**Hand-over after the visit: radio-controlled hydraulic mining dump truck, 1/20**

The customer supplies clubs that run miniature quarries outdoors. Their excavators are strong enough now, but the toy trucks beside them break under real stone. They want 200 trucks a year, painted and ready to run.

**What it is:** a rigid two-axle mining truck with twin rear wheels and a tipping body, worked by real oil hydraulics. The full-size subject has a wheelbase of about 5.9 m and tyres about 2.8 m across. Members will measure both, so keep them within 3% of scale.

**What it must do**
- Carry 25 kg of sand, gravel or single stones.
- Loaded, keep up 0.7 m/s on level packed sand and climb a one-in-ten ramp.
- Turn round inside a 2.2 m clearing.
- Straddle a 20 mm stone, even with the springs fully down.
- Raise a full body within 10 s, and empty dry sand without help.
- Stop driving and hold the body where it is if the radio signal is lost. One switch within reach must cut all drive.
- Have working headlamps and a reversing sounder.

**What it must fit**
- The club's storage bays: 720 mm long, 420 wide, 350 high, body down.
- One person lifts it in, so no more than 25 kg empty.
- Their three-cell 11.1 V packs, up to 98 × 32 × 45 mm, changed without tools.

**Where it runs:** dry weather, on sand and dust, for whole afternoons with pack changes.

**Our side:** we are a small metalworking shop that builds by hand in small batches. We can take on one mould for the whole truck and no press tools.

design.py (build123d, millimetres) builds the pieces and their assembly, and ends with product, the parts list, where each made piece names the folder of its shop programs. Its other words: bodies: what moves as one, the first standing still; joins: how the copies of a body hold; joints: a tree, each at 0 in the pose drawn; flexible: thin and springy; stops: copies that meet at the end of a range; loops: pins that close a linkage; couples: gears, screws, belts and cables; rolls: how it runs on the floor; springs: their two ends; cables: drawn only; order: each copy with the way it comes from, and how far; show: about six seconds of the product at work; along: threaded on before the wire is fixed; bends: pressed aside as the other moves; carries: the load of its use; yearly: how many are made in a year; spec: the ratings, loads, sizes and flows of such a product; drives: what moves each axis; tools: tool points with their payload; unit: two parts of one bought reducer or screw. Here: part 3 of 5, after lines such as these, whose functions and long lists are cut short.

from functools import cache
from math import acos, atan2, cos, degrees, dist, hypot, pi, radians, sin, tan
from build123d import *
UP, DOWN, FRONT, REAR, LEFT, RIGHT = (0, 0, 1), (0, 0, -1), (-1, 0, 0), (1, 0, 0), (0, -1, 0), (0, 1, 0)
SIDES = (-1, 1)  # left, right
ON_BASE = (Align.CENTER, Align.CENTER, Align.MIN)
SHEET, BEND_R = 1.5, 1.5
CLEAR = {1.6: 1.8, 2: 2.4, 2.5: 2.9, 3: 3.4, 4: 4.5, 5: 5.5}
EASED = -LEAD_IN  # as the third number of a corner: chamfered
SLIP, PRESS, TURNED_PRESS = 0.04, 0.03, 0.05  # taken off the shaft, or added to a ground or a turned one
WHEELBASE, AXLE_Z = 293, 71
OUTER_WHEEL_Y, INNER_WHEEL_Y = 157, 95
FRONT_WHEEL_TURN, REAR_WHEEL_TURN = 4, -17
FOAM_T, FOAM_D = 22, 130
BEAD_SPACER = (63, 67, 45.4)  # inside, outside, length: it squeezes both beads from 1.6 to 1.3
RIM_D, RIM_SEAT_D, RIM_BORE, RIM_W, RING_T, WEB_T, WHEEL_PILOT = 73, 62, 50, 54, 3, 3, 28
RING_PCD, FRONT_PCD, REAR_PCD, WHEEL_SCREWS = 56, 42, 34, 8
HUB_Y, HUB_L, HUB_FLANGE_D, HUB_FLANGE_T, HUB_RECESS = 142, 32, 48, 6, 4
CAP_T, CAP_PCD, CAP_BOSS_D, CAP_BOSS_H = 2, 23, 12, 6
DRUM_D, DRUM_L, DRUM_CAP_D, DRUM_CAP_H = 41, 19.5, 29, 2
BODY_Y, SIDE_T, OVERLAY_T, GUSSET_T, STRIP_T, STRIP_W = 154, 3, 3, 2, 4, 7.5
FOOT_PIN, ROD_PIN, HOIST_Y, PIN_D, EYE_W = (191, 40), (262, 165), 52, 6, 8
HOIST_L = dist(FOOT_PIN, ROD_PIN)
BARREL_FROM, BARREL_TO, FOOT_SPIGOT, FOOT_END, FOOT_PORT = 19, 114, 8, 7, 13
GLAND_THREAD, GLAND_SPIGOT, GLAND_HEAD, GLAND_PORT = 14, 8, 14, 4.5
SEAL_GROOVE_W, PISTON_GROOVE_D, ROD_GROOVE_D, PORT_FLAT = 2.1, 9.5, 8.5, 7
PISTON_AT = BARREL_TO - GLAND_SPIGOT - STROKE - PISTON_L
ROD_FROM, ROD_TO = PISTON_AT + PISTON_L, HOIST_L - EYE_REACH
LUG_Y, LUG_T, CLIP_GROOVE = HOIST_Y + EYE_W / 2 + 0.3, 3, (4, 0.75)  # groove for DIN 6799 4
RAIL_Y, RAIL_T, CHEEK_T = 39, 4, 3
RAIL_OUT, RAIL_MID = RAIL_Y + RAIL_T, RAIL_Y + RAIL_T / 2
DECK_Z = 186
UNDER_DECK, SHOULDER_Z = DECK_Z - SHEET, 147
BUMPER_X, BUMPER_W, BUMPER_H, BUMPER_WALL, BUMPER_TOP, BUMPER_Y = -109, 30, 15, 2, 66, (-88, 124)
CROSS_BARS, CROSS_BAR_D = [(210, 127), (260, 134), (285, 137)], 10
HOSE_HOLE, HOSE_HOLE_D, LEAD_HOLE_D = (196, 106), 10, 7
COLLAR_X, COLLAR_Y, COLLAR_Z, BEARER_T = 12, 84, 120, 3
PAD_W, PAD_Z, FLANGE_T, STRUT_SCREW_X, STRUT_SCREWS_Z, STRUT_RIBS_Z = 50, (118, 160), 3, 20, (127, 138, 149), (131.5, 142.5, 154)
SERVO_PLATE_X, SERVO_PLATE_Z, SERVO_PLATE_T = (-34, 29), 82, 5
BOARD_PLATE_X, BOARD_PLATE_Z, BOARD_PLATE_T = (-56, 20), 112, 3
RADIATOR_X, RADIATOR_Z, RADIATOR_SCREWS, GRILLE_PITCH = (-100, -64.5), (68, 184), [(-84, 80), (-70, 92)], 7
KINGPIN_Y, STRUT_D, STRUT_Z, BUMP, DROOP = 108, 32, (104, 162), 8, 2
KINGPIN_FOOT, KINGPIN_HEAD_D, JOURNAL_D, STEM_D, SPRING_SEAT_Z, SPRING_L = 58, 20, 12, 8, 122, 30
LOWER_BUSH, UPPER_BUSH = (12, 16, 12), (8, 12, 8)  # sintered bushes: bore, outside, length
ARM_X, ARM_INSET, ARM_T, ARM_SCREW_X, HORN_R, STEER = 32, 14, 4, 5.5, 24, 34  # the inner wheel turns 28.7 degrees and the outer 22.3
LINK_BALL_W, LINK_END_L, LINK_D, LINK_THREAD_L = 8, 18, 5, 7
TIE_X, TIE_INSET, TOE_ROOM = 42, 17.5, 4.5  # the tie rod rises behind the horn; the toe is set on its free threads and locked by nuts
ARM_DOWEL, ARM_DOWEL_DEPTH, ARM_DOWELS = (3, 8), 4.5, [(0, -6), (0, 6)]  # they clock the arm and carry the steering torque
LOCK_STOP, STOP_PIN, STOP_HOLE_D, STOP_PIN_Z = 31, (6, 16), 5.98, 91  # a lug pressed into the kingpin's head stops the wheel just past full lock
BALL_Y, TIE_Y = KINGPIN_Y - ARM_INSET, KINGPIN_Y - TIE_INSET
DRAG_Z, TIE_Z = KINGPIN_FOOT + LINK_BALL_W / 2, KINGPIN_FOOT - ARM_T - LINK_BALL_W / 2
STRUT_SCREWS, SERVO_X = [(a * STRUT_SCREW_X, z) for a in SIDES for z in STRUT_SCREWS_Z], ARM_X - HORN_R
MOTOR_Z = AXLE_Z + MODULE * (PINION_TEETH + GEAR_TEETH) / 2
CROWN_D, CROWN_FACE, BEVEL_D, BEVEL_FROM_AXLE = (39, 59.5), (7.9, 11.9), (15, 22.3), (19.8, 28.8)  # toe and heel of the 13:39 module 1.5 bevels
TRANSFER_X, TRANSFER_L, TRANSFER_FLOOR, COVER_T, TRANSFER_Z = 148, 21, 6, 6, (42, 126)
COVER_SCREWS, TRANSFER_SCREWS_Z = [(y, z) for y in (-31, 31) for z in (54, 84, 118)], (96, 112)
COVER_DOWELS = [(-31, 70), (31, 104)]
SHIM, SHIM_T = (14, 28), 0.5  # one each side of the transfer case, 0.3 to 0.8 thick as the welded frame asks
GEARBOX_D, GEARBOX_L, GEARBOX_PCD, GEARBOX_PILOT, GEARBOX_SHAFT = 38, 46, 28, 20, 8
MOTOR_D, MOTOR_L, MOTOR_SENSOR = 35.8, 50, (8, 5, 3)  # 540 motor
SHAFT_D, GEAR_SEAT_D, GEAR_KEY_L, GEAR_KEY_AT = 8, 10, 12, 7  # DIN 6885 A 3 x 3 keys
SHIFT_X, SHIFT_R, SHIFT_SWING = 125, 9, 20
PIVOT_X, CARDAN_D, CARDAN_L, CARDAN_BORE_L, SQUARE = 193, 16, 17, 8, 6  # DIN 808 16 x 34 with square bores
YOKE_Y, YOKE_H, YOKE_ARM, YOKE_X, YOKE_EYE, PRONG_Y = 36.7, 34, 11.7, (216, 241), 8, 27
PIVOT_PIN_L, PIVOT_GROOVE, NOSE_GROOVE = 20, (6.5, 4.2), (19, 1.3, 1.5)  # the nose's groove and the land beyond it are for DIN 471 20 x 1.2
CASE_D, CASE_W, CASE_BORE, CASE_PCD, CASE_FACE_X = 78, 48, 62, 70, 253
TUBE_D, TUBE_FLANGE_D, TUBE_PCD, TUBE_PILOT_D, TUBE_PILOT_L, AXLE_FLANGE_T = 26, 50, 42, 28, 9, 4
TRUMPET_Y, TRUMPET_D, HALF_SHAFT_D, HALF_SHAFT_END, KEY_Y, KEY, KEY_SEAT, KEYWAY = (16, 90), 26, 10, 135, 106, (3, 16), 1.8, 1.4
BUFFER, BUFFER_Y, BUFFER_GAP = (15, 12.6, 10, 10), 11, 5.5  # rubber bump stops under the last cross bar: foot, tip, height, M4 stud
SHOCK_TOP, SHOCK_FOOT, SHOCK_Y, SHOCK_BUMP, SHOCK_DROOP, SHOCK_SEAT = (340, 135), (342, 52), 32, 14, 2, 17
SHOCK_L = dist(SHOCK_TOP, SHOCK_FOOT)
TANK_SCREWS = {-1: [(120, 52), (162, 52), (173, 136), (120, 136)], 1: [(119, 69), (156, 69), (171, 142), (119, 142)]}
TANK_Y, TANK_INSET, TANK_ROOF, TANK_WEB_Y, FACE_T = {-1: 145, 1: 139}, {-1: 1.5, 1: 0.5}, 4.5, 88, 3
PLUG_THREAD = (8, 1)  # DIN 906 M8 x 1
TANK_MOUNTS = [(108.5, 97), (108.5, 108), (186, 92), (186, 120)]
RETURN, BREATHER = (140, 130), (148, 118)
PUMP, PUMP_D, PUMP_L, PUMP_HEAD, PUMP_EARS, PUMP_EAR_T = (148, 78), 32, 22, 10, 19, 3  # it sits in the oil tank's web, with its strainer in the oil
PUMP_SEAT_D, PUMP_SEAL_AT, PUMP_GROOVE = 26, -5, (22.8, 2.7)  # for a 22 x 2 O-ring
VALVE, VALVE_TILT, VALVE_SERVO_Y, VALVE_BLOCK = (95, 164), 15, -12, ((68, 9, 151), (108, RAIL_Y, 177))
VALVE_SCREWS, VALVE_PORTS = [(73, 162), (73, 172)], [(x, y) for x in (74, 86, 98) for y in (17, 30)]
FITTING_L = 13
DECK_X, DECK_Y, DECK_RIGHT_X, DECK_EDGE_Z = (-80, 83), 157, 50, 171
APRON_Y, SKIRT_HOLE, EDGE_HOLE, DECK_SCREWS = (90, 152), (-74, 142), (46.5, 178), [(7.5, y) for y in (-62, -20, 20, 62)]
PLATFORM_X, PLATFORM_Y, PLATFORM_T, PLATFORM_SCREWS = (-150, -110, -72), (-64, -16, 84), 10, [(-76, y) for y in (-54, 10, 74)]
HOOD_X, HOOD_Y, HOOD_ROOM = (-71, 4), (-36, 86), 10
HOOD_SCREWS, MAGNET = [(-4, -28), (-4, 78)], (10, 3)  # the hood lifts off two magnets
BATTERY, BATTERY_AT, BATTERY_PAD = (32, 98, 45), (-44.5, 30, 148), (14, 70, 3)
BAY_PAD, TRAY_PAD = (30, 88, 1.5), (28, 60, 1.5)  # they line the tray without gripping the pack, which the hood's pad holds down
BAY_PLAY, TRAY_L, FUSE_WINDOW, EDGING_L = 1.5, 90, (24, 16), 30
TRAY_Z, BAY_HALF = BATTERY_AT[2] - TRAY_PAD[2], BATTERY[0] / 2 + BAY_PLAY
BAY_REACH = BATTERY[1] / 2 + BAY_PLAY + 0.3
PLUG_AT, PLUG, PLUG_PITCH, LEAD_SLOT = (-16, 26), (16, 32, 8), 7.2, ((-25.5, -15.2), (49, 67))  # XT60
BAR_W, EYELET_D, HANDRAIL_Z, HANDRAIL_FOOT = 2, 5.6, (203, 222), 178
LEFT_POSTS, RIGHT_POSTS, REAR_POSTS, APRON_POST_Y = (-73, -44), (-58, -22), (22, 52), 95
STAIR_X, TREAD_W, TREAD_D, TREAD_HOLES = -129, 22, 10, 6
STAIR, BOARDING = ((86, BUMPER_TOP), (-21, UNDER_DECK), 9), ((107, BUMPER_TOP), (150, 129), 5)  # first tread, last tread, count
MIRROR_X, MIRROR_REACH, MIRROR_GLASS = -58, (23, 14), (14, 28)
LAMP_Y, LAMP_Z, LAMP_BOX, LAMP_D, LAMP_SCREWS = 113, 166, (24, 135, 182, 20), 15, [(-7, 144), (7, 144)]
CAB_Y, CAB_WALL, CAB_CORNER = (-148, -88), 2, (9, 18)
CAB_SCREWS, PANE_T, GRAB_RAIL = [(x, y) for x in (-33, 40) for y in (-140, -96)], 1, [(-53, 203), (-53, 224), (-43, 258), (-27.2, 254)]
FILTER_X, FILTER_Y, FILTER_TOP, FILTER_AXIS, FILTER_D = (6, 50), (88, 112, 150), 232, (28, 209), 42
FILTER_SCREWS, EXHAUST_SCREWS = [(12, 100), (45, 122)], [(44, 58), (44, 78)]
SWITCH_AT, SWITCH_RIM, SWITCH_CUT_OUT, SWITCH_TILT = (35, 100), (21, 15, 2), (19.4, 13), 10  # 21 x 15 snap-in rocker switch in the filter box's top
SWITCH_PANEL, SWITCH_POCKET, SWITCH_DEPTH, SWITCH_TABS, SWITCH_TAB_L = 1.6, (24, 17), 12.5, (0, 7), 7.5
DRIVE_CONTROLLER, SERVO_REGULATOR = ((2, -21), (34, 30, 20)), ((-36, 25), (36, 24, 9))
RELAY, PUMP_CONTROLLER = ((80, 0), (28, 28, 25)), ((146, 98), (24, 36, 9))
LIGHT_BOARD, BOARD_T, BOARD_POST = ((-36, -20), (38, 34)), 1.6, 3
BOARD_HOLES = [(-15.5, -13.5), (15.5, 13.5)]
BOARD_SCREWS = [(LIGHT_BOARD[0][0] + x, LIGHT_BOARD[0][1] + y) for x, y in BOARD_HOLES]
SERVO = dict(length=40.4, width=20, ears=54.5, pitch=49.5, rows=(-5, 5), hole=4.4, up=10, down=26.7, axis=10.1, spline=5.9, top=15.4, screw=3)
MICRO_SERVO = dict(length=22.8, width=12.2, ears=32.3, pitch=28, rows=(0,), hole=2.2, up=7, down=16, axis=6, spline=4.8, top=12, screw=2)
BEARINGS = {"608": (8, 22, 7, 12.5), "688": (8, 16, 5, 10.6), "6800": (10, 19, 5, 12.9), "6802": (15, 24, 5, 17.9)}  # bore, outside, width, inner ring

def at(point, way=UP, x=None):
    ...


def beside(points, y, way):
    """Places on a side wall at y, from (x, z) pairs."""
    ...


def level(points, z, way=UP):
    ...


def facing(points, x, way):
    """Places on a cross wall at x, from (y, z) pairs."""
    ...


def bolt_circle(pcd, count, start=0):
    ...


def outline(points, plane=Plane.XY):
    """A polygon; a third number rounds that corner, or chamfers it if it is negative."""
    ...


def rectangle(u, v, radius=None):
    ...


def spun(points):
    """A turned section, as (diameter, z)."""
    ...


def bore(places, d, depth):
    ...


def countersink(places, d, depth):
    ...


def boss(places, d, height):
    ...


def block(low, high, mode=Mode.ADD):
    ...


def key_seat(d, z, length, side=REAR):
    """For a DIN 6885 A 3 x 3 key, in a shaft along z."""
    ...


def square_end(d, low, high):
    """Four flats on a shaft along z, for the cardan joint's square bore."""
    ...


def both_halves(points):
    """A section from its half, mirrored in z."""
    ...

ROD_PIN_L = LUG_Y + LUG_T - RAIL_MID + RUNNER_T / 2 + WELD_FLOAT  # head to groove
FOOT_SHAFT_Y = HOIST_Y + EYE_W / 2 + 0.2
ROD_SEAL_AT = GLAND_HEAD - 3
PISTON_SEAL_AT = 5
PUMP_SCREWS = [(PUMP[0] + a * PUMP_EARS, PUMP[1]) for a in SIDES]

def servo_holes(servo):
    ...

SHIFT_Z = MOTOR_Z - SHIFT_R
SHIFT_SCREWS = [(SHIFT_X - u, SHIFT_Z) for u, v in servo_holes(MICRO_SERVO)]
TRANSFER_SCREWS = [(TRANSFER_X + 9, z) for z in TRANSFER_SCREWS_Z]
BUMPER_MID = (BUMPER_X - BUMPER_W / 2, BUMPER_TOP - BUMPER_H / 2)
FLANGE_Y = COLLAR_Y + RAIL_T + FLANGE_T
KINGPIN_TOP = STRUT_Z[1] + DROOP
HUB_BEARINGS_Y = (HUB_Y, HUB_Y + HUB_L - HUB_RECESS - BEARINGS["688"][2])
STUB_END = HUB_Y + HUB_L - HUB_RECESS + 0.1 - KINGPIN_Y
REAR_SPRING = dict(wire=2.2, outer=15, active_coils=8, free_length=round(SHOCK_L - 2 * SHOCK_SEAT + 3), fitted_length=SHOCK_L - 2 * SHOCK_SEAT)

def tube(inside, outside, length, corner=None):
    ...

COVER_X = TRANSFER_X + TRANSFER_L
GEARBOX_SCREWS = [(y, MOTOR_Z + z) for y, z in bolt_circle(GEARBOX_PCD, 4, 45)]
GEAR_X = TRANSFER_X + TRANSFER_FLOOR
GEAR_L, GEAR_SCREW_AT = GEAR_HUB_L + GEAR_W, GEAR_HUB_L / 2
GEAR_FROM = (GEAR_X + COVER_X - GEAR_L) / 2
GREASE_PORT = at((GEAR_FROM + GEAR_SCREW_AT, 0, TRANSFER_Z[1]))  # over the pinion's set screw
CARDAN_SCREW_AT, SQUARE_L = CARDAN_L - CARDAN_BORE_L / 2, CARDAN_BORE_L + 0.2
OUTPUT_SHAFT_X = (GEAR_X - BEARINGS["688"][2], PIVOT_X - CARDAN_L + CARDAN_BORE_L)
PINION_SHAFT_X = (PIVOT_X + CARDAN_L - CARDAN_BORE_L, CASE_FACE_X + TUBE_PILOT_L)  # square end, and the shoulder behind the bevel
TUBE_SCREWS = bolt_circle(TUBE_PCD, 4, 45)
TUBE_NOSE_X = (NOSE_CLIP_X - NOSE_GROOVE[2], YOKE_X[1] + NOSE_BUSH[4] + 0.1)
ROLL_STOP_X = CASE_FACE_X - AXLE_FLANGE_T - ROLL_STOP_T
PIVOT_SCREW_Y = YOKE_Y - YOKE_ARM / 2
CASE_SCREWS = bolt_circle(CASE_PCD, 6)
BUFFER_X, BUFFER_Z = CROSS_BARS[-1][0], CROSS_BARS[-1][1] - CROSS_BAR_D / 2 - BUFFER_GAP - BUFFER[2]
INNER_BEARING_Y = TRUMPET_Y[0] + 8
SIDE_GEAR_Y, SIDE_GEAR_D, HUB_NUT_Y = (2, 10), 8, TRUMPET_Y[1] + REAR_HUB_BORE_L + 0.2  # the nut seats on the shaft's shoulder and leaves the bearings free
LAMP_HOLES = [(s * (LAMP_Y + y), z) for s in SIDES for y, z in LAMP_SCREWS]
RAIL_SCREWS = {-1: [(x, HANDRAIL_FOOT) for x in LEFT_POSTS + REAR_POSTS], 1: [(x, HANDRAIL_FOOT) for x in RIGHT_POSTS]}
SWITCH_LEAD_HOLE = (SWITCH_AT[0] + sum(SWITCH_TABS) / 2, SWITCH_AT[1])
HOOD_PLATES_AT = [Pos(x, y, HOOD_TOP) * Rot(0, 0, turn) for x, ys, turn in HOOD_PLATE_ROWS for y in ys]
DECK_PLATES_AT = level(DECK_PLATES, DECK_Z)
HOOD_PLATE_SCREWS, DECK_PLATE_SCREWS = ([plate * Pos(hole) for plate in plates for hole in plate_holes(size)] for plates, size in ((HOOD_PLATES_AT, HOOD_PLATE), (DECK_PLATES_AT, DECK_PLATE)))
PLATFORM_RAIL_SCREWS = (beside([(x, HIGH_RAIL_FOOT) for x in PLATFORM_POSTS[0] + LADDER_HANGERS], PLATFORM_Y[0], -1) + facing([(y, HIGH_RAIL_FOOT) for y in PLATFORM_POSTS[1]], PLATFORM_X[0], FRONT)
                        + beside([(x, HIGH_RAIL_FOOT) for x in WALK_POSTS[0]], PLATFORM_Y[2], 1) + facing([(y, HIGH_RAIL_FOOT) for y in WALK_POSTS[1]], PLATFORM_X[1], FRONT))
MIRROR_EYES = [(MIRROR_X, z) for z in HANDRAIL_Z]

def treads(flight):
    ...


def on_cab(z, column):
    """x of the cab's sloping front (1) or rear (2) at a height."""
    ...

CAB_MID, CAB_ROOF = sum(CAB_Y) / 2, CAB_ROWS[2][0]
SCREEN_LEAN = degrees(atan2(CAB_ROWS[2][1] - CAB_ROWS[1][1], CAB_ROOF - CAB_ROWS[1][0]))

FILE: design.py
def make_light_board():
    length, width = LIGHT_BOARD[1]
    with BuildPart() as board:
        extrude(outline(rectangle((-length / 2, length / 2), (-width / 2, width / 2))), BOARD_T)
        bore(level(BOARD_HOLES, BOARD_T), 2.7, BOARD_T)
    return board.part


# ---------------------------------------------------------------- standard parts

CAP_HEADS = {1.6: (3, 1.5), 2: (3.8, 1.5), 2.5: (4.5, 2), 3: (5.5, 2.5), 4: (7, 3)}  # head, key
BUTTON_HEADS = {2.5: (4.7, 1.4, 1.5), 3: (5.7, 1.65, 2), 4: (7.6, 2.2, 2.5)}  # head, height, key
NUTS = {2: (4, 1.6, 1.6), 3: (5.5, 2.4, 4), 4: (7, 3.2, 5), 5: (8, 4.7, 6.2), 8: (13, 6.8, 9.2)}  # across flats, hexagon, overall
CLIPS = {4: (9, 0.7), 7: (14, 0.9)}  # outside, thickness
WASHERS = {4: (4.3, 9, 0.8), 8: (8.4, 16, 1.6)}


def hexagon(plane, flats, amount, mode=Mode.ADD):
    extrude(outline(bolt_circle(flats / cos(pi / 6), 6), plane), amount, mode=mode)


def shank(d, length):
    return [(0, -length), (0.76 * d, -length), (d, 0.12 * d - length)]


@cache
def make_cap_screw(d, length):
    head, key = CAP_HEADS[d]
    with BuildPart() as screw:
        revolve(spun([*shank(d, length), (d, 0), (head, 0), (head, 0.9 * d), (head - 0.2 * d, d), (0, d)]), Axis.Z)
        hexagon(Plane.XY.offset(d), key, -0.55 * d, Mode.SUBTRACT)
    return screw.part


@cache
def make_button_screw(d, length):
    head, high, key = BUTTON_HEADS[d]
    with BuildPart() as screw:
        revolve(spun([*shank(d, length), (d, 0), (head, 0), (head, 0.15 * high), (0.8 * head, 0.68 * high), (1.2 * key, high), (0, high)]), Axis.Z)
        hexagon(Plane.XY.offset(high), key, -0.6 * high, Mode.SUBTRACT)
    return screw.part


@cache
def make_sunk_screw(d, length):
    with BuildPart() as screw:
        revolve(spun([*shank(d, length), (d, -0.62 * d), (2.24 * d, 0), (0, 0)]), Axis.Z)
        hexagon(Plane.XY, BUTTON_HEADS[d][2], -0.44 * d, Mode.SUBTRACT)
    return screw.part


@cache
def make_set_screw(d, length):
    with BuildPart() as screw:
        revolve(spun([*shank(d, length), (d, 0), (0, 0)]), Axis.Z)
        hexagon(Plane.XY, d / 2, -d / 2, Mode.SUBTRACT)
    return screw.part


def make_taper_plug():
    d = length = PLUG_THREAD[0]
    with BuildPart() as plug:
        revolve(spun([(0, -length), (d, -length, -0.6), (d, 0, -0.6), (0, 0)]), Axis.Z)
        hexagon(Plane.XY, 4, -4, Mode.SUBTRACT)
    return plug.part


@cache
def make_tapping_screw():
    with BuildPart() as screw:
        revolve(spun([(0, -6.5), (0.4, -6.5), (2.2, -4.7), (2.2, 0), (4.2, 0), (4.2, 1), (2.8, 1.8), (0, 1.8)]), Axis.Z)
    return screw.part


@cache
def make_shoulder_screw(d, length, thread, reach):
    with BuildPart() as screw:
        revolve(spun([*shank(thread, length + reach), (thread, -length), (d - SLIP, -length), (d - SLIP, 0), (d + 3.5, 0), (d + 3.5, 3.5), (d + 2.5, 4), (0, 4)]), Axis.Z)
        hexagon(Plane.XY.offset(4), 3, -2.5, Mode.SUBTRACT)
    return screw.part


@cache
def make_nut(d):
    flats, high, overall = NUTS[d]
    with BuildPart() as nut:
        hexagon(Plane.XY, flats, high)
        boss([at((0, 0, 0))], 0.94 * flats, overall)
        bore([at((0, 0, overall))], d, overall)
    return nut.part


@cache
def make_plain_nut(d):
    with BuildPart() as nut:
        hexagon(Plane.XY, *NUTS[d][:2])
        bore([at((0, 0, NUTS[d][1]))], d, NUTS[d][1])
    return nut.part


@cache
def make_ring(inside, outside, length):
    """Washer, spacer or, with no bore, a dowel."""
    return tube(inside, outside, length)


@cache
def make_bush(inside, outside, length):
    return tube(inside, outside, length, -0.3)


@cache
def make_flanged_bush(inside, outside, length, flange, t):
    """The flange's underside lies on z = 0."""
    with BuildPart() as bush:
        revolve(spun([(inside, t - length, EASED), (outside, t - length, EASED), (outside, 0), (flange, 0), (flange, t, EASED), (inside, t, EASED)]), Axis.Z)
    return bush.part


def make_circlip():
    """DIN 471 20 x 1.2, sprung into its groove."""
    r, (t, back, lug, gap) = NOSE_GROOVE[0] / 2, (1.2, 2.6, 4, 3.6)
    with BuildPart() as clip:
        with BuildSketch():
            with Locations((0, 0.2 * back)):
                Circle(r + 0.8 * back)
            Rectangle(gap + 2 * lug, r + lug, align=(Align.CENTER, Align.MAX))
            Circle(r + lug, mode=Mode.INTERSECT)
            Circle(r, mode=Mode.SUBTRACT)
            Rectangle(gap, r + lug, align=(Align.CENTER, Align.MAX), mode=Mode.SUBTRACT)
            with Locations(*[(a * (gap + lug) / 2, -r - 1.3) for a in SIDES]):
                Circle(1, mode=Mode.SUBTRACT)
        extrude(amount=t)
    return clip.part


@cache
def make_clip(groove):
    (outside, t), mouth = CLIPS[groove], 0.42 * groove
    with BuildPart() as clip:
        Cylinder(outside / 2, t, align=ON_BASE)
        bore([at((0, 0, t))], groove, t)
        extrude(outline([(0, -mouth), (mouth, -mouth), (outside, -2 * mouth), (outside, 2 * mouth), (mouth, mouth), (0, mouth)]), t, mode=Mode.SUBTRACT)
    return clip.part


@cache
def make_o_ring(inside, cord):
    with BuildPart() as ring:
        Torus((inside + cord) / 2, cord / 2)
    return ring.part


@cache
def make_inner_ring(size):
    inside, _, w, land = BEARINGS[size]
    return tube(inside, land, w, -0.2)


@cache
def make_outer_ring(size):
    """With its balls and sunken shields."""
    _, outside, w, land = BEARINGS[size]
    half = [(land + 0.4, w / 2 - 0.3), (outside - 3, w / 2 - 0.3), (outside - 3, w / 2), (outside, w / 2, -0.2)]
    with BuildPart() as ring:
        revolve(spun([(d, z + w / 2, *corner) for d, z, *corner in both_halves(half)]), Axis.Z)
    return ring.part


@cache
def make_key(length):
    with BuildPart() as key:
        with BuildSketch():
            SlotOverall(length - 0.1, KEY[0])
        extrude(amount=KEY[0])
    return key.part


# ---------------------------------------------------------------- bought units

FITTING_THREAD, ELBOW_H, ELBOW_REACH, BALL_D = 3.5, 5.5, 12, 7


@cache
def make_grommet(hole, length):
    inside, outside = hole - 1.2, hole + 0.1
    with BuildPart() as grommet:
        revolve(spun([(inside, -length), (outside, -length), (outside, 0), (hole + 2, 0), (hole + 2, 0.8), (inside, 0.8)]), Axis.Z)
    return grommet.part


def make_slot_grommet():
    grown = lambda by: outline(rectangle(*[(low - by, high + by) for low, high in LEAD_SLOT], 3 + by))
    with BuildPart() as grommet:
        extrude(grown(0.05), -SHEET)
        extrude(grown(0.8), 0.8)
        extrude(grown(-0.8), SHEET, both=True, mode=Mode.SUBTRACT)
    return grommet.part


@cache
def make_straight_fitting():
    with BuildPart() as fitting:
        hexagon(Plane.XY, 7, 4)
        revolve(spun([(0, -FITTING_THREAD), (5, -FITTING_THREAD), (5, 4), (2.8, 4), (2.8, 9), (3.4, 9), (2.6, FITTING_L), (0, FITTING_L)]), Axis.Z)
        bore([at((0, 0, FITTING_L))], 2, FITTING_L + FITTING_THREAD)
    return fitting.part


@cache
def make_elbow_fitting():
    with BuildPart() as fitting:
        hexagon(Plane.YZ.offset(-4).shift_origin((-4, 0, ELBOW_H)), 8, 8)
        revolve(spun([(0, -FITTING_THREAD), (5, -FITTING_THREAD), (5, 0), (7, 0), (7, 3), (0, 3)]), Axis.Z)
        boss([at((0, 0, ELBOW_H), REAR)], 3, ELBOW_REACH)
        bore([at((ELBOW_REACH, 0, ELBOW_H), REAR)], 2, ELBOW_REACH + 1.5)
        bore([at((0, 0, ELBOW_H))], 2, ELBOW_H + FITTING_THREAD)
    return fitting.part


def make_breather():
    with BuildPart() as vent:
        hexagon(Plane.XY, 7, 3)
        boss([at((0, 0, -FITTING_THREAD))], 5, FITTING_THREAD + 5)
        bore([at((0, 0, 5))], 1, FITTING_THREAD + 5)
    return vent.part


@cache
def make_link_ball(inside):
    """Ball with a collar at each end; its bore runs along z."""
    with BuildPart() as ball:
        Sphere(BALL_D / 2 + (inside - 3) / 2)
        Cylinder(inside / 2 + 0.8, LINK_BALL_W)
        bore([at((0, 0, LINK_BALL_W))], inside + 0.1, 2 * LINK_BALL_W)
    return ball.part


@cache
def make_link_end():
    with BuildPart() as end:
        Cylinder(5, 3.4)
        boss([at((4.5, 0, 0), REAR)], LINK_D, LINK_END_L - 4.5)
        Sphere(BALL_D / 2 + 0.03, mode=Mode.SUBTRACT)
        bore([at((LINK_END_L, 0, 0), REAR)], 3, LINK_THREAD_L + 2)
    return end.part


SHOCK_PISTON, SHOCK_CUP, SHOCK_CUP_D = (14 + SHOCK_BUMP, 44), SHOCK_L - SHOCK_SEAT, REAR_SPRING["outer"] + 0.5


def shock_eye(z):
    boss([at((0, -1.8, z), RIGHT)], 11, 3.6)
    with Locations((0, 0, z)):
        Sphere(BALL_D / 2 + 0.53, mode=Mode.SUBTRACT)


@cache
def make_shock_body():
    top = SHOCK_PISTON[1] + SHOCK_DROOP
    with BuildPart() as body:
        revolve(spun([(0, 4.5), (3.6, 4.5), (6, 9), (10, 11), (10, SHOCK_SEAT - 2), (SHOCK_CUP_D, SHOCK_SEAT - 2), (SHOCK_CUP_D, SHOCK_SEAT), (10, SHOCK_SEAT), (10, top + 3), (3.6, top + 3), (3.6, top), (7, top), (7, 14), (0, 14)]), Axis.Z)
        shock_eye(0)
    return body.part


@cache
def make_shock_rod():
    low, high = SHOCK_PISTON
    with BuildPart() as rod:
        revolve(spun([(0, low), (6.9, low), (6.9, high), (3.5, high), (3.5, SHOCK_CUP), (3, SHOCK_CUP), (3, SHOCK_CUP + 6), (0, SHOCK_CUP + 6)]), Axis.Z)
    return rod.part


@cache
def make_shock_head():
    """Spring cup and upper eye; it screws on the rod."""
    with BuildPart() as head:
        revolve(spun([(0, SHOCK_CUP), (SHOCK_CUP_D, SHOCK_CUP), (SHOCK_CUP_D, SHOCK_CUP + 2), (6, SHOCK_CUP + 2), (6, SHOCK_CUP + 8), (3.6, SHOCK_L - 4.5), (0, SHOCK_L - 4.5)]), Axis.Z)
        bore([at((0, 0, SHOCK_CUP), DOWN)], 3, 7)
        shock_eye(SHOCK_L)
    return head.part


@cache
def make_buffer():
    """Rubber, bonded over the stud's plate."""
    foot, tip, height, _ = BUFFER
    with BuildPart() as buffer:
        revolve(spun([(foot - 2, 0), (foot, 0), (tip, height, 0.9), (0, height), (0, SHEET), (foot - 2, SHEET)]), Axis.Z)
    return buffer.part


@cache
def make_buffer_stud():
    with BuildPart() as stud:
        revolve(spun([*shank(4, BUFFER[3]), (4, 0), (BUFFER[0] - 2, 0), (BUFFER[0] - 2, SHEET), (0, SHEET)]), Axis.Z)
    return stud.part


def servo_case(size):
    front, back, half = size["axis"], size["axis"] - size["length"], size["width"] / 2
    with BuildPart() as case:
        block((back, -half, -size["down"]), (front, half, size["up"]))
        with Locations(((front + back) / 2, 0, 0)):
            Box(size["ears"], size["width"] - 1, 2.5, align=ON_BASE)
        boss([at((0, 0, size["up"]))], size["width"] * 0.65, 1.4)
        bore(level(servo_holes(size), 2.5), size["hole"], 2.5)
        bore([at((0, 0, size["top"]))], size["spline"] + 0.1, size["top"] - 4)
        bore([at((0, 0, 6))], size["spline"] + 2.1, 2)
    return case.part


def servo_output(size):
    d = size["spline"]
    with BuildPart() as output:
        revolve(spun([(0, 4.05), (d + 2, 4.05), (d + 2, 5.95), (d, 5.95), (d, size["top"]), (0, size["top"])]), Axis.Z)
        bore([at((0, 0, size["top"]))], size["screw"], 5.5)
    return output.part


@cache
def make_servo_case():
    return servo_case(SERVO)


@cache
def make_servo_output():
    return servo_output(SERVO)


def make_micro_servo_case():
    return servo_case(MICRO_SERVO)


def make_micro_servo_output():
    return servo_output(MICRO_SERVO)


HORN_FACE = SERVO_PLATE_Z - KINGPIN_FOOT - LINK_BALL_W
SLIDER_Y = (GEARBOX_D / 2 - 3, GEARBOX_D / 2 + 5)


def make_steering_horn():
    with BuildPart() as horn:
        extrude(outline([(-6, -6, 5.5), (HORN_R + 4, -3.5, 3), (HORN_R + 4, 3.5, 3), (-6, 6, 5.5)], Plane.XY.offset(HORN_FACE - 4)), 4)
        bore([at((0, 0, HORN_FACE - 4), DOWN)], SERVO["spline"], SERVO["top"] - HORN_FACE + 4)
        boss([at((0, 0, HORN_FACE))], 9, 1)
        bore([at((0, 0, HORN_FACE + 1))], CLEAR[3], 5)
        bore([at((HORN_R, 0, HORN_FACE))], 3, 4)
    return horn.part


def make_shift_horn():
    face = MICRO_SERVO["top"] + 1
    with BuildPart() as horn:
        extrude(outline([(-4, -4, 3.5), (SHIFT_R + 2.5, -2.5, 2), (SHIFT_R + 2.5, 2.5, 2), (-4, 4, 3.5)], Plane.XY.offset(face - 3)), 3)
        boss([at((SHIFT_R, 0, face))], 2, RAIL_Y - face - GEARBOX_D / 2 - 2)
        bore([at((0, 0, face - 3), DOWN)], MICRO_SERVO["spline"], 2)
    return horn.part


MOTOR_FACE, SHIFT_TRAVEL = -GEARBOX_L, 2 * SHIFT_R * sin(radians(SHIFT_SWING))

def make_gearbox():
    """Its output face lies on z = 0."""
    slot = SHIFT_X - TRANSFER_X
    with BuildPart() as gearbox:
        revolve(spun([(13, MOTOR_FACE), (GEARBOX_D, MOTOR_FACE), (GEARBOX_D, 0), (GEARBOX_PILOT - SLIP, 0), (GEARBOX_PILOT - SLIP, 3), (GEARBOX_SHAFT + 0.1, 3), (GEARBOX_SHAFT + 0.1, -14), (24, -14), (24, -22.1),
                      (13, -22.1)]), Axis.Z)
        block((SLIDER_Y[0], -5.05, slot - 4 - SHIFT_TRAVEL / 2), (GEARBOX_D, 5.05, slot + 4 + SHIFT_TRAVEL / 2), Mode.SUBTRACT)
        block((SLIDER_Y[0] - 2, -7.05, slot - 4 - SHIFT_TRAVEL / 2), (SLIDER_Y[0], 7.05, slot + 4 + SHIFT_TRAVEL / 2), Mode.SUBTRACT)
        bore(level(bolt_circle(GEARBOX_PCD, 4, 45), 0), 3, 7)
    return gearbox.part


def make_gearbox_output():
    end = TRANSFER_L - 0.5
    with BuildPart() as output:
        revolve(spun([(0, -22), (23.8, -22), (23.8, -14.1), (GEARBOX_SHAFT - 0.02, -14.1), (GEARBOX_SHAFT - 0.02, end), (0, end)]), Axis.Z)
        key_seat(GEARBOX_SHAFT, TRANSFER_FLOOR + GEAR_KEY_AT, GEAR_KEY_L, RIGHT)
    return output.part


def make_shift_slider():
    with BuildPart() as slider:
        block((SLIDER_Y[0] - 1.95, -7, -4), (SLIDER_Y[0] - 0.05, 7, 4))
        block((SLIDER_Y[0] - 1, -5, -4), (SLIDER_Y[1], 5, 4))
        block((GEARBOX_D / 2 + 1, -5, -1.03), (SLIDER_Y[1], 5, 1.03), Mode.SUBTRACT)
    return slider.part


def make_drive_motor():
    """540 can; its front lies on z = 0."""
    with BuildPart() as motor:
        revolve(spun([(0, -MOTOR_L), (MOTOR_D, -MOTOR_L), (MOTOR_D, 0), (13, 0), (13, 4.5), (3.25, 4.5), (3.25, -8), (23.4, -8), (23.4, -40), (3.25, -40), (3.25, -48), (0, -48)]), Axis.Z)
        for s in SIDES:
            block((s * 13 - 0.4, -2, -MOTOR_L - 6), (s * 13 + 0.4, 2, -MOTOR_L))
    return motor.part


def make_motor_sensor():
    """Thermistor in a saddle that fits the motor's can, whose top lies on z = 0."""
    length, width, height = MOTOR_SENSOR
    with BuildPart() as sensor:
        block((-length / 2, -width / 2, -1), (length / 2, width / 2, height))
        bore([at((length / 2, 0, -MOTOR_D / 2), REAR)], MOTOR_D + 0.06, length)
    return sensor.part


def make_drive_rotor():
    """Armature, shaft and the gearbox's sun wheel."""
    with BuildPart() as rotor:
        revolve(spun([(0, -47.9), (3.175, -47.9), (3.175, -39.9), (23, -39.9), (23, -8.1), (3.175, -8.1), (3.175, 6), (9, 6), (9, GEARBOX_L - 22.5), (0, GEARBOX_L - 22.5)]), Axis.Z)
    return rotor.part


@cache
def make_cardan_yoke():
    with BuildPart() as yoke:
        revolve(spun([(0, -CARDAN_L), (BEARINGS["688"][3], -CARDAN_L), (BEARINGS["688"][3], 0.5 - CARDAN_L), (CARDAN_D, 0.5 - CARDAN_L), (CARDAN_D, 3), (0, 3)]), Axis.Z)
        block((-4.1, -CARDAN_D, -6), (4.1, CARDAN_D, 3), Mode.SUBTRACT)
        for s in SIDES:
            block((-CARDAN_D, s * 3, -6), (CARDAN_D, s * CARDAN_D, 3), Mode.SUBTRACT)
        bore([at((CARDAN_D / 2, 0, 0), REAR)], 3.05, CARDAN_D)
        block((-SQUARE / 2, -SQUARE / 2, -CARDAN_L), (SQUARE / 2, SQUARE / 2, SQUARE_L + 0.5 - CARDAN_L), Mode.SUBTRACT)
        bore([at((CARDAN_D / 2, 0, -CARDAN_SCREW_AT), REAR)], 3, CARDAN_D / 2)
    return yoke.part


def make_cardan_cross():
    with BuildPart() as cross:
        for way in (UP, RIGHT):
            with Locations(at((0, 0, 0), way)):
                Cylinder(1.5, CARDAN_D - 1)
                Cylinder(2.2 if way == UP else 2, 8.1)
    return cross.part


def make_bevel_pinion():
    """Cut on its shaft, whose square end lies on z = 0."""
    d, land, shoulder = SHAFT_D - 0.01, BEARINGS["608"][3], PINION_SHAFT_X[1] - PINION_SHAFT_X[0]
    toe, heel = (WHEELBASE - reach - PINION_SHAFT_X[0] for reach in BEVEL_FROM_AXLE)
    with BuildPart() as pinion:
        revolve(spun([(0, 0), (d, 0, EASED), (d, shoulder), (land, shoulder), (land, shoulder + 1), (BEVEL_D[0], shoulder + 1), (BEVEL_D[1], heel), (BEVEL_D[0], toe), (0, toe)]), Axis.Z)
        square_end(SHAFT_D, 0, SQUARE_L)
    return pinion.part


def make_crown_wheel():
    """Crown wheel on the differential's cage."""
    journal, end = BEARINGS["6802"][0], TRUMPET_Y[0] + BEARINGS["6802"][2]
    back, cage = TRUMPET_Y[0] - 0.5, 28
    half = [(SIDE_GEAR_D + 0.5, end), (journal, end), (journal, TRUMPET_Y[0]), (17.5, TRUMPET_Y[0]), (17.5, back), (cage, back)]
    teeth = [(CROWN_D[1], back), (CROWN_D[1], CROWN_FACE[1]), (CROWN_D[0], CROWN_FACE[0]), (cage, CROWN_FACE[0])]
    with BuildPart() as crown:
        revolve(spun([*half[:-1], *teeth, *[(d, -z) for d, z in half[::-1]], (SIDE_GEAR_D + 0.5, -10.1), (16, -10.1), (16, 10.1), (SIDE_GEAR_D + 0.5, 10.1)]), Axis.Z)
        with Locations(at((0, 0, 0), REAR)):
            Cylinder(1.5, 18)
    return crown.part


@cache
def make_side_gear():
    low, high = SIDE_GEAR_Y
    with BuildPart() as gear:
        revolve(spun([(SIDE_GEAR_D, low), (12, low), (15.8, low + 2), (15.8, high), (SIDE_GEAR_D, high)]), Axis.Z)
        block((SIDE_GEAR_D / 2 - 0.97, -3, low), (SIDE_GEAR_D / 2 + 0.5, 3, high))
    return gear.part


PUMP_OUTLET = at((0, -PUMP_D / 2 - 2, PUMP_HEAD / 2), LEFT)


def make_pump():
    """Gear pump with its relief valve, and the motor's stator. The flange lies on z = 0; spigot and strainer stand below it, in the oil."""
    spigot, (groove, w), head = PUMP_SEAT_D - SLIP, PUMP_GROOVE, PUMP_HEAD
    low, high, strainer = PUMP_SEAL_AT - w / 2, PUMP_SEAL_AT + w / 2, 8 - PUMP_L
    with BuildPart() as pump:
        revolve(spun([(0, -PUMP_L), (20, -PUMP_L), (20, strainer), (spigot, strainer, -1), (spigot, low), (groove, low), (groove, high), (spigot, high), (spigot, 0), (PUMP_D, 0), (PUMP_D, head),
                      (9, head), (9, head + 5), (22, head + 5), (22, head + 17), (3.25, head + 17), (3.25, 0), (9.2, 0), (9.2, -5), (0, -5)]), Axis.Z)
        for a in SIDES:
            block((a * spigot / 2, -3.5, 0), (a * PUMP_EARS, 3.5, PUMP_EAR_T))
        ears = [(a * PUMP_EARS, 0) for a in SIDES]
        boss(level(ears, 0), 7, PUMP_EAR_T)
        bore(level(ears, PUMP_EAR_T), CLEAR[3], PUMP_EAR_T)
        boss([PUMP_OUTLET * Pos(0, 0, -4)], 9, 4)
        bore([PUMP_OUTLET], 5, 4.5)
        bore([at((0, 0, -PUMP_L), DOWN)], 6, 12)  # inlet
    return pump.part


def make_pump_rotor():
    head = PUMP_HEAD
    with BuildPart() as rotor:
        revolve(spun([(0, -4.9), (9, -4.9), (9, -0.1), (3.175, -0.1), (3.175, head + 19), (22.6, head + 19), (22.6, head + 2), (28, head + 2), (28, head + 20), (22, head + 23), (0, head + 23)]), Axis.Z)
    return rotor.part


VALVE_SERVO_AT = at((VALVE[0], VALVE_SERVO_Y, VALVE[1]), RIGHT, (-sin(radians(VALVE_TILT)), 0, cos(radians(VALVE_TILT))))
SPOOL_D, SPOOL_Z = 9, (SERVO["top"] - 3.5, 46)


def make_valve():
    """Block with its servo bracket."""
    low, high = VALVE_BLOCK
    face, ears = low[1] - VALVE_SERVO_Y, sorted({u for u, v in servo_holes(SERVO)})
    with BuildPart() as valve:
        block(low, high)
        with Locations(VALVE_SERVO_AT):
            block((ears[0] - 3, -8, face - 3), (ears[1] + 3, 8, face))
            for u in ears:
                block((u - 3, -8, 2.5), (u + 3, 8, face))
            bore(level(servo_holes(SERVO), 2.5, DOWN), 4, 7)
            bore([at((0, 0, SPOOL_Z[1] + 0.05))], SPOOL_D + 0.05, SPOOL_Z[1] - 10)
        bore(level(VALVE_PORTS, low[2], DOWN), 5, 4.5)
        bore(beside(VALVE_SCREWS, high[1], 1), 3, 7)
    return valve.part


def make_valve_spool():
    with BuildPart() as spool:
        boss([at((0, 0, SPOOL_Z[0]))], SPOOL_D, SPOOL_Z[1] - SPOOL_Z[0])
        bore([at((0, 0, SPOOL_Z[0]), DOWN)], SERVO["spline"], SERVO["top"] - SPOOL_Z[0])
        for s in SIDES:
            block((s * 2.5, -5, 26), (s * 5, 5, 43), Mode.SUBTRACT)
    return spool.part


def make_case(length, width, height):
    """A boxed or shrink-wrapped unit."""
    with BuildPart() as case:
        extrude(outline(rectangle((-length / 2, length / 2), (-width / 2, width / 2), 2)), height)
    return case.part


@cache
def make_foam_pad(size):
    with BuildPart() as pad:
        Box(*size, align=ON_BASE)
    return pad.part


@cache
def make_bay_edging():
    """Channel over a sheet's edge, which lies on z = 0."""
    with BuildPart() as edging:
        block((-EDGING_L / 2, -SHEET / 2 - 0.8, -3), (EDGING_L / 2, SHEET / 2 + 0.8, BAY_PLAY))
        block((-EDGING_L / 2, -SHEET / 2, -3), (EDGING_L / 2, SHEET / 2, 0), Mode.SUBTRACT)
    return edging.part


def make_drive_controller():
    length, width, height = DRIVE_CONTROLLER[1]
    with BuildPart() as controller:
        add(make_case(length, width, height))
        with Locations((0, 0, height)):
            with GridLocations(0, 4, 1, 5):
                Box(length - 16, 2, 10, mode=Mode.SUBTRACT)
    return controller.part


def make_main_switch():
    """Rocker switch's housing; its rim seats on z = 0."""
    (length, width), end = (v - 0.5 for v in SWITCH_CUT_OUT), SWITCH_CUT_OUT[0] / 2 - 0.3
    with BuildPart() as switch:
        add(make_case(*SWITCH_RIM))
        block((-length / 2, -width / 2, -SWITCH_DEPTH), (length / 2, width / 2, 0))
        for a in SIDES:  # snap wedges
            extrude(outline([(a * end, -0.8), (a * (end + 0.75), -2.9), (a * end, -8)], Plane.XZ), 2.8, both=True)
        block((1 - length / 2, 0.6 - width / 2, -4.6), (length / 2 - 1, width / 2 - 0.6, SWITCH_RIM[2]), Mode.SUBTRACT)
        bore([at((0, width / 2 - 0.15, SWITCH_RIM[2] / 2), RIGHT)], 1.3, width - 0.3)
        for x in SWITCH_TABS:
            block((x - 0.4, -2.4, -SWITCH_DEPTH - SWITCH_TAB_L), (x + 0.4, 2.4, -SWITCH_DEPTH))
    return switch.part


def make_switch_rocker():
    """It tips about its y axis."""
    r, half, top = SWITCH_CUT_OUT[0] / 2 - 1.4, SWITCH_CUT_OUT[1] / 2 - 1, SWITCH_RIM[2] / 2 + 0.3
    rise = top + r * tan(radians(SWITCH_TILT))
    with BuildPart() as rocker:
        with BuildSketch(Plane.XZ):
            Circle(r)
            add(outline([(0, top), (-r, rise), (-r, -2), (r, -2), (r, rise)]), mode=Mode.INTERSECT)
        extrude(amount=half, both=True)
        boss([at((0, -half - 0.55, 0), RIGHT)], 1.2, 2 * half + 1.1)
    return rocker.part


@cache
def make_hood_magnet():
    d, t = MAGNET
    with BuildPart() as magnet:
        Cylinder(d / 2, t, align=ON_BASE)
        countersink([at((0, 0, t))], 3, t)
    return magnet.part


@cache
def make_led():
    with BuildPart() as led:
        revolve(spun([(0, 0), (5.8, 0), (5.8, 1), (5, 1), (5, 8.6, 2.45), (0, 8.6)]), Axis.Z)
        block((-1.5, -0.25, -4), (1.5, 0.25, 0))
    return led.part


# ---------------------------------------------------------------- where the copies stand; left before right

def pair(y, x=0, z=0):
    return [Pos(x, s * y, z) for s in SIDES]


def both(points, y, outward=1):
    return [p for s in SIDES for p in beside(points, s * y, s * outward)]


def on(frames, *places):
    return [frame * place for frame in frames for place in places]


def lifted(*heights):
    return [Pos(0, 0, z) for z in heights]


def wheel_frames(x, turn):
    """z runs outward along the axle."""
    return [at((x, 0, AXLE_Z), (0, s, 0), REAR) * Rot(0, 0, turn) for s in SIDES]


def strut_frames(low, high, y):
    """z runs from one pin to the other, and y across the truck."""
    way = Vector(high[0] - low[0], 0, high[1] - low[1]).normalized()
    return [at((low[0], s * y, low[1]), way, (way.Z, 0, -way.X)) for s in SIDES]


def along_x(x, z, top=UP):
    return at((x, 0, z), REAR, top)


FLIPPED = Rot(180, 0, 0)
FRONT_WHEELS, REAR_WHEELS = wheel_frames(0, FRONT_WHEEL_TURN), wheel_frames(WHEELBASE, REAR_WHEEL_TURN)
OUTER, INNER = Pos(0, 0, OUTER_WHEEL_Y), Pos(0, 0, INNER_WHEEL_Y) * FLIPPED
WHEELS = on(FRONT_WHEELS, OUTER) + on(REAR_WHEELS, OUTER) + on(REAR_WHEELS, INNER)
HOISTS, SHOCKS = strut_frames(FOOT_PIN, ROD_PIN, HOIST_Y), strut_frames(SHOCK_FOOT, SHOCK_TOP, SHOCK_Y)
KINGPINS = [Pos(0, s * KINGPIN_Y, 0) * Rot(0, 0, 90 - 90 * s) for s in SIDES]
GEARBOX_AT = along_x(TRANSFER_X, MOTOR_Z, RIGHT)
STEERING_SERVO_AT = at((SERVO_X, 0, SERVO_PLATE_Z), DOWN, REAR)
SHIFT_SERVO_AT = at((SHIFT_X, RAIL_Y, SHIFT_Z), LEFT, FRONT)
SHIFT_PIN = (SHIFT_X - SHIFT_TRAVEL / 2, SHIFT_Z + SHIFT_R * cos(radians(SHIFT_SWING)))
PUMP_AT, PUMP_CONTROLLER_AT = beside([PUMP], -TANK_WEB_Y, 1)[0], beside([PUMP_CONTROLLER[0]], TANK_WEB_Y, -1)[0]
LAMPS = [at((DECK_X[0] - LAMP_BOX[3], s * LAMP_Y, LAMP_Z), FRONT, RIGHT) for s in SIDES]
BALLS = [(TIE_X, -TIE_Y, TIE_Z), (TIE_X, TIE_Y, TIE_Z), (ARM_X, -BALL_Y, DRAG_Z), (ARM_X, 0, DRAG_Z)]
OVERLAY_Y, BOARD_Z, MAGNET_Z = BODY_Y + SIDE_T, BOARD_PLATE_Z + BOARD_PLATE_T, DECK_Z + HOOD_ROOM - MAGNET[1]
SCREEN_AT = Location((on_cab(234, 1) + CAB_WALL, CAB_MID, 234), (0, 90 + SCREEN_LEAN, 0))
SHAFT_BEARINGS = [along_x(x, AXLE_Z) for x in (OUTPUT_SHAFT_X[0], COVER_X, TUBE_NOSE_X[0])]
PINION_BEARING_AT = along_x(PINION_SHAFT_X[1] - BEARINGS["608"][2], AXLE_Z)
CARDAN_YOKES = [along_x(PIVOT_X, AXLE_Z), at((PIVOT_X, 0, AXLE_Z), FRONT, RIGHT)]
GEAR_SEATS = [(AXLE_Z, GEAR_SEAT_D), (MOTOR_Z, GEARBOX_SHAFT)]
BUFFERS = pair(BUFFER_Y, BUFFER_X, BUFFER_Z)
HUB_BEARINGS = on(FRONT_WHEELS, *lifted(*HUB_BEARINGS_Y))
AXLE_BEARINGS = on(REAR_WHEELS, *lifted(INNER_BEARING_Y, TRUMPET_Y[1] - BEARINGS["6800"][2]))
CAGE_BEARINGS = on(REAR_WHEELS, *lifted(TRUMPET_Y[0]))
TRAY_PAD_Y = BATTERY_AT[1] + (BAY_PAD[1] - TRAY_PAD[1]) / 2
HUB_SCREW_L, PIVOT_SCREW_L = 4, 12
FOOT_ELBOWS = [frame * at((PORT_FLAT, 0, FOOT_PORT), REAR, (0, -s, 0)) for s, frame in zip(SIDES, HOISTS)]
GLAND_ELBOWS = on(HOISTS, at((-PORT_FLAT, 0, BARREL_TO + GLAND_PORT), FRONT, DOWN))
SENSOR_AT, ROCKER_AT = (TRANSFER_X + MOTOR_FACE - MOTOR_L + 10, 0, MOTOR_Z + MOTOR_D / 2), (*SWITCH_AT, FILTER_TOP + SWITCH_RIM[2] / 2)

PLACES = {
    "Rail": pair(RAIL_MID),
    "Hinge cheek": [Pos(0, s * y, 0) for s in SIDES for y in (RAIL_OUT + CHEEK_T / 2, RAIL_Y - CHEEK_T / 2)],
    "Collar": [Pos(a * COLLAR_X, 0, 0) for a in SIDES],
    "Strut pad": pair(COLLAR_Y + RAIL_T / 2),
    "Bumper cap": [Pos(BUMPER_MID[0], y + s * SHEET / 2, BUMPER_MID[1]) for y, s in zip(BUMPER_Y, SIDES)],
    "Cross bar": beside(CROSS_BARS, 0, 1),
    "Cross bar screw": both(CROSS_BARS, RAIL_OUT),
    "Radiator screw": both(RADIATOR_SCREWS, RAIL_OUT + SHEET),
    "Strut barrel": on(KINGPINS, *lifted(STRUT_Z[0])),
    "Strut flange": pair(FLANGE_Y - FLANGE_T / 2),
    "Strut rib": on(KINGPINS, *[Pos(0, 0, z) * Rot(0, turn, 0) for z in STRUT_RIBS_Z for turn in (0, 180)]),
    "Strut screw": both(STRUT_SCREWS, FLANGE_Y),
    "Lower bush": on(KINGPINS, *lifted(STRUT_Z[0])),
    "Upper bush": on(KINGPINS, *lifted(STRUT_Z[1] - UPPER_BUSH[2])),
    "Front spring": on(KINGPINS, *lifted(SPRING_SEAT_Z)),
    "Kingpin": on(KINGPINS, *lifted(KINGPIN_FOOT)),
    "Stop pin": both([(0, STOP_PIN_Z)], KINGPIN_Y),
    "Droop washer": on(KINGPINS, *lifted(KINGPIN_TOP)),
    "Droop screw": on(KINGPINS, *lifted(KINGPIN_TOP + 1)),
    "Stub axle": both([(0, AXLE_Z)], KINGPIN_Y),
    "Steering arm": [Pos(0, s * KINGPIN_Y, KINGPIN_FOOT - ARM_T / 2) * Rot(90 - 90 * s, 0, 0) for s in SIDES],
    "Arm screw": on(KINGPINS, *level([(a * ARM_SCREW_X, 0) for a in SIDES], KINGPIN_FOOT - ARM_T, DOWN)),
    "Arm dowel": on(KINGPINS, *level(ARM_DOWELS, KINGPIN_FOOT + ARM_DOWEL_DEPTH - ARM_DOWEL[1])),
    "Link ball": [Pos(p) for p in BALLS],
    "Link end": [at(p, UP, way) for p, way in zip(BALLS, (RIGHT, LEFT, RIGHT, LEFT))],
    "Link bolt": [*pair(TIE_Y, TIE_X, KINGPIN_FOOT), at((ARM_X, -BALL_Y, KINGPIN_FOOT - ARM_T), DOWN)],
    "Ball nut": [*level([(TIE_X, s * TIE_Y) for s in SIDES], TIE_Z - LINK_BALL_W / 2, DOWN), Pos(ARM_X, -BALL_Y, DRAG_Z + LINK_BALL_W / 2)],
    "Toe nut": both([(TIE_X, TIE_Z)], TIE_Y - LINK_END_L, -1),
    "Servo case": [STEERING_SERVO_AT, VALVE_SERVO_AT],
    "Servo output": [STEERING_SERVO_AT, VALVE_SERVO_AT],
    "Servo screw": on([STEERING_SERVO_AT], *level(servo_holes(SERVO), 2.5)) + on([VALVE_SERVO_AT], *level(servo_holes(SERVO), 0, DOWN)),
    "Front hub": on(FRONT_WHEELS, *lifted(HUB_Y)),
    "Hub bearing inner": HUB_BEARINGS,
    "Hub bearing outer": HUB_BEARINGS,
    "Stub washer": on(FRONT_WHEELS, *lifted(KINGPIN_Y + STUB_END)),
    "Stub screw": on(FRONT_WHEELS, *lifted(KINGPIN_Y + STUB_END + WASHERS[4][2])),
    "Hub cap": on(FRONT_WHEELS, *lifted(HUB_Y + HUB_L)),
    "Hub cap screw": on(FRONT_WHEELS, *level(bolt_circle(CAP_PCD, 6), HUB_Y + HUB_L + CAP_T)),
    "Tyre": WHEELS,
    "Foam insert": on(WHEELS, *lifted(-FOAM_T, 0)),
    "Bead spacer": on(WHEELS, *lifted(-BEAD_SPACER[2] / 2)),
    "Front rim": WHEELS[:2],
    "Rear rim": WHEELS[2:],
    "Bead ring": on(WHEELS, *lifted(RIM_W / 2 - RING_T)),
    "Ring screw": on(WHEELS, *level(bolt_circle(RING_PCD, 4), RIM_W / 2)),
    "Front wheel screw": on(WHEELS[:2], *level(bolt_circle(FRONT_PCD, WHEEL_SCREWS), WEB_T / 2)),
    "Inner wheel screw": on(WHEELS[4:], *level(bolt_circle(REAR_PCD, WHEEL_SCREWS), WEB_T / 2)),
    "Drum screw": on(WHEELS[2:4], *level(bolt_circle(REAR_PCD, WHEEL_SCREWS), WEB_T / 2 + DRUM_L)),
    "Hub drum": on(WHEELS[2:4], *lifted(WEB_T / 2)),
    "Rear hub": on(REAR_WHEELS, *lifted(TRUMPET_Y[1])),
    "Hub key": on(REAR_WHEELS, at((HALF_SHAFT_D / 2 - KEY_SEAT, 0, KEY_Y), REAR, UP)),
    "Hub washer": on(REAR_WHEELS, *lifted(HUB_NUT_Y)),
    "Hub nut": on(REAR_WHEELS, *lifted(HUB_NUT_Y + WASHERS[8][2])),
    "Half shaft": REAR_WHEELS,
    "Shaft clip": on(REAR_WHEELS, *lifted(INNER_BEARING_Y - CLIPS[7][1])),
    "Side gear": REAR_WHEELS,
    "Trumpet": wheel_frames(WHEELBASE, 0),
    "Trumpet screw": on(wheel_frames(WHEELBASE, 0), *level(CASE_SCREWS, CASE_W / 2 + AXLE_FLANGE_T)),
    "Axle bearing inner": AXLE_BEARINGS,
    "Axle bearing outer": AXLE_BEARINGS,
    "Cage bearing inner": CAGE_BEARINGS,
    "Cage bearing outer": CAGE_BEARINGS,
    "Shaft bearing inner": SHAFT_BEARINGS,
    "Shaft bearing outer": SHAFT_BEARINGS,
    "Tube screw": facing([(y, AXLE_Z + z) for y, z in TUBE_SCREWS], ROLL_STOP_X, FRONT),
    "Nose bush": [*facing([(0, AXLE_Z)], YOKE_X[0], FRONT), *facing([(0, AXLE_Z)], YOKE_X[1], REAR)],
    "Pivot bush": both([(PIVOT_X, AXLE_Z)], RAIL_Y, -1),
    "Pivot pin": both([(PIVOT_X, AXLE_Z)], YOKE_Y - YOKE_ARM),
    "Pivot screw": pair(PIVOT_SCREW_Y, PIVOT_X, AXLE_Z + PIVOT_GROOVE[0] / 2 + PIVOT_SCREW_L),
    "Buffer": BUFFERS,
    "Buffer stud": BUFFERS,
    "Cardan yoke": CARDAN_YOKES,
    "Hub screw": on(CARDAN_YOKES, at(((SQUARE - SLIP) / 2 + HUB_SCREW_L, 0, -CARDAN_SCREW_AT), REAR))
                 + [Pos(GEAR_FROM + GEAR_SCREW_AT, 0, z + d / 2 - KEY_SEAT + KEY[0] + HUB_SCREW_L) for z, d in GEAR_SEATS],
    "Gear key": [Pos(GEAR_X + GEAR_KEY_AT, 0, z + d / 2 - KEY_SEAT) for z, d in GEAR_SEATS],
    "Case shim": pair(RAIL_Y - SHIM_T / 2),
    "Gearbox screw": facing(GEARBOX_SCREWS, GEAR_X, REAR),
    "Cover screw": facing(COVER_SCREWS, COVER_X + COVER_T, REAR),
    "Cover dowel": facing(COVER_DOWELS, COVER_X - 6, REAR),
    "Grease screw": [GREASE_PORT],
    "Transfer screw": both(TRANSFER_SCREWS, RAIL_OUT),
    "Shift servo screw": beside(SHIFT_SCREWS, RAIL_OUT, 1),
    "Shift servo nut": beside(SHIFT_SCREWS, RAIL_Y - 2.5, -1),
    "Shock body": SHOCKS,
    "Shock rod": SHOCKS,
    "Shock head": SHOCKS,
    "Shock ball": on(SHOCKS, at((0, 0, 0), RIGHT), at((0, 0, SHOCK_L), RIGHT)),
    "Rear spring": on(SHOCKS, *lifted(SHOCK_SEAT)),
    "Shock foot screw": both([SHOCK_FOOT], SHOCK_Y + LINK_BALL_W / 2),
    "Shock top screw": both([SHOCK_TOP], RAIL_OUT + CHEEK_T),
    "Shock nut": both([SHOCK_TOP], SHOCK_Y - LINK_BALL_W / 2, -1),
    "Cylinder foot": HOISTS,
    "Cylinder barrel": on(HOISTS, *lifted(BARREL_FROM)),
    "Cylinder gland": on(HOISTS, *lifted(BARREL_TO)),
    "Gland seal": on(HOISTS, *lifted(BARREL_TO - 1)),
    "Rod seal": on(HOISTS, *lifted(BARREL_TO + ROD_SEAL_AT)),
    "Piston": on(HOISTS, *lifted(PISTON_AT)),
    "Piston seal": on(HOISTS, *lifted(PISTON_AT + PISTON_SEAL_AT)),
    "Piston rod": on(HOISTS, *lifted((ROD_FROM + ROD_TO) / 2)),
    "Rod eye": on(HOISTS, *lifted(HOIST_L)),
    "Elbow fitting": [FOOT_ELBOWS[0], GLAND_ELBOWS[0], FOOT_ELBOWS[1], GLAND_ELBOWS[1]],
    "Straight fitting": [*level(VALVE_PORTS, VALVE_BLOCK[0][2], DOWN), *beside([RETURN], -TANK_WEB_Y, 1), PUMP_AT * PUMP_OUTLET],
    "Hoist spacer": both([FOOT_PIN], RAIL_OUT + 0.05) + both([ROD_PIN], RAIL_OUT),
    "Pin clip": both([FOOT_PIN], FOOT_SHAFT_Y) + both([ROD_PIN], LUG_Y + LUG_T - ROD_PIN_L, -1),
    "Rod pin": both([ROD_PIN], LUG_Y + LUG_T, -1),
    "Hose grommet": both([HOSE_HOLE], RAIL_OUT),
    "Valve screw": beside(VALVE_SCREWS, RAIL_OUT, 1),
    "Pump screw": beside(PUMP_SCREWS, PUMP_EAR_T - TANK_WEB_Y, 1),
    "Tank back screw": [p for s in SIDES for p in beside(TANK_SCREWS[s], s * RAIL_OUT, -s)],
    "Tank face screw": beside(TANK_SCREWS[-1], -TANK_Y[-1] - FACE_T, -1) + beside(TANK_SCREWS[1], TANK_Y[1] + FACE_T + 0.5, 1),
    "Tank mount screw": both(TANK_MOUNTS, RAIL_OUT + FACE_T),
    "Board spacer": level(BOARD_SCREWS, BOARD_Z),
    "Board screw": level(BOARD_SCREWS, BOARD_Z + BOARD_POST + BOARD_T),
    "Bay pad": [at((BATTERY_AT[0] + a * BAY_HALF, BATTERY_AT[1], (TRAY_Z + DECK_Z) / 2), (-a, 0, 0), UP) for a in SIDES],
    "Bay edging": [at((BATTERY_AT[0], BATTERY_AT[1] + s * BAY_REACH, DECK_Z - SHEET / 2), (0, -s, 0), REAR) for s in SIDES],
    "Deck screw": level(DECK_SCREWS, DECK_Z),
    "Platform screw": level(PLATFORM_SCREWS + FILTER_SCREWS, UNDER_DECK, DOWN),
    "Cab screw": level(CAB_SCREWS, UNDER_DECK, DOWN),
    "Side pane": [Pos(0, y - s * (CAB_WALL + PANE_T / 2), 0) for y, s in zip(CAB_Y, SIDES)],
    "Exhaust screw": level(EXHAUST_SCREWS, DECK_Z + 2.5),
    "Lamp housing": pair(LAMP_Y, DECK_X[0]),
    "Lamp bezel": LAMPS,
    "Lamp": on(LAMPS, *lifted(-5)),
    "Lead grommet": facing([(s * LAMP_Y, LAMP_Z) for s in SIDES], DECK_X[0] + SHEET, REAR) + level([SWITCH_LEAD_HOLE], UNDER_DECK, DOWN),
    "Lamp screw": facing(LAMP_HOLES, DECK_X[0] + SHEET, REAR),
    "Handrail screw": [p for s in SIDES for p in beside(RAIL_SCREWS[s], s * (DECK_Y + SHEET), s)] + facing([(s * APRON_POST_Y, HANDRAIL_FOOT) for s in SIDES], DECK_X[0] - SHEET, FRONT),
    "Platform rail screw": on(PLATFORM_RAIL_SCREWS, *lifted(SHEET)),
    "Mirror": [Pos(MIRROR_X, s * (DECK_Y + SHEET), sum(HANDRAIL_Z) / 2) * Rot(90 - 90 * s, 0, 0) for s in SIDES],
    "Mirror screw": both(MIRROR_EYES, DECK_Y, -1),
    "Hood post": level(HOOD_SCREWS, DECK_Z),
    "Hood magnet": level(HOOD_SCREWS, MAGNET_Z),
    "Hood screw": level(HOOD_SCREWS, MAGNET_Z + MAGNET[1]),
    "Hood plate": HOOD_PLATES_AT,

    "Deck plate": DECK_PLATES_AT,
    "Hood plate screw": on(HOOD_PLATE_SCREWS, *lifted(SHEET)),
    "Deck plate screw": on(DECK_PLATE_SCREWS, *lifted(SHEET)),
    "Stair stringer": [Pos(STAIR_X + a * (TREAD_W + SHEET) / 2, 0, 0) for a in SIDES],
    "Boarding stringer": [Pos(STAIR_X + a * (TREAD_W + SHEET) / 2, 0, 0) for a in SIDES],
    "Tread": [Pos(STAIR_X, y, z) for y, z in treads(STAIR) + treads(BOARDING)],
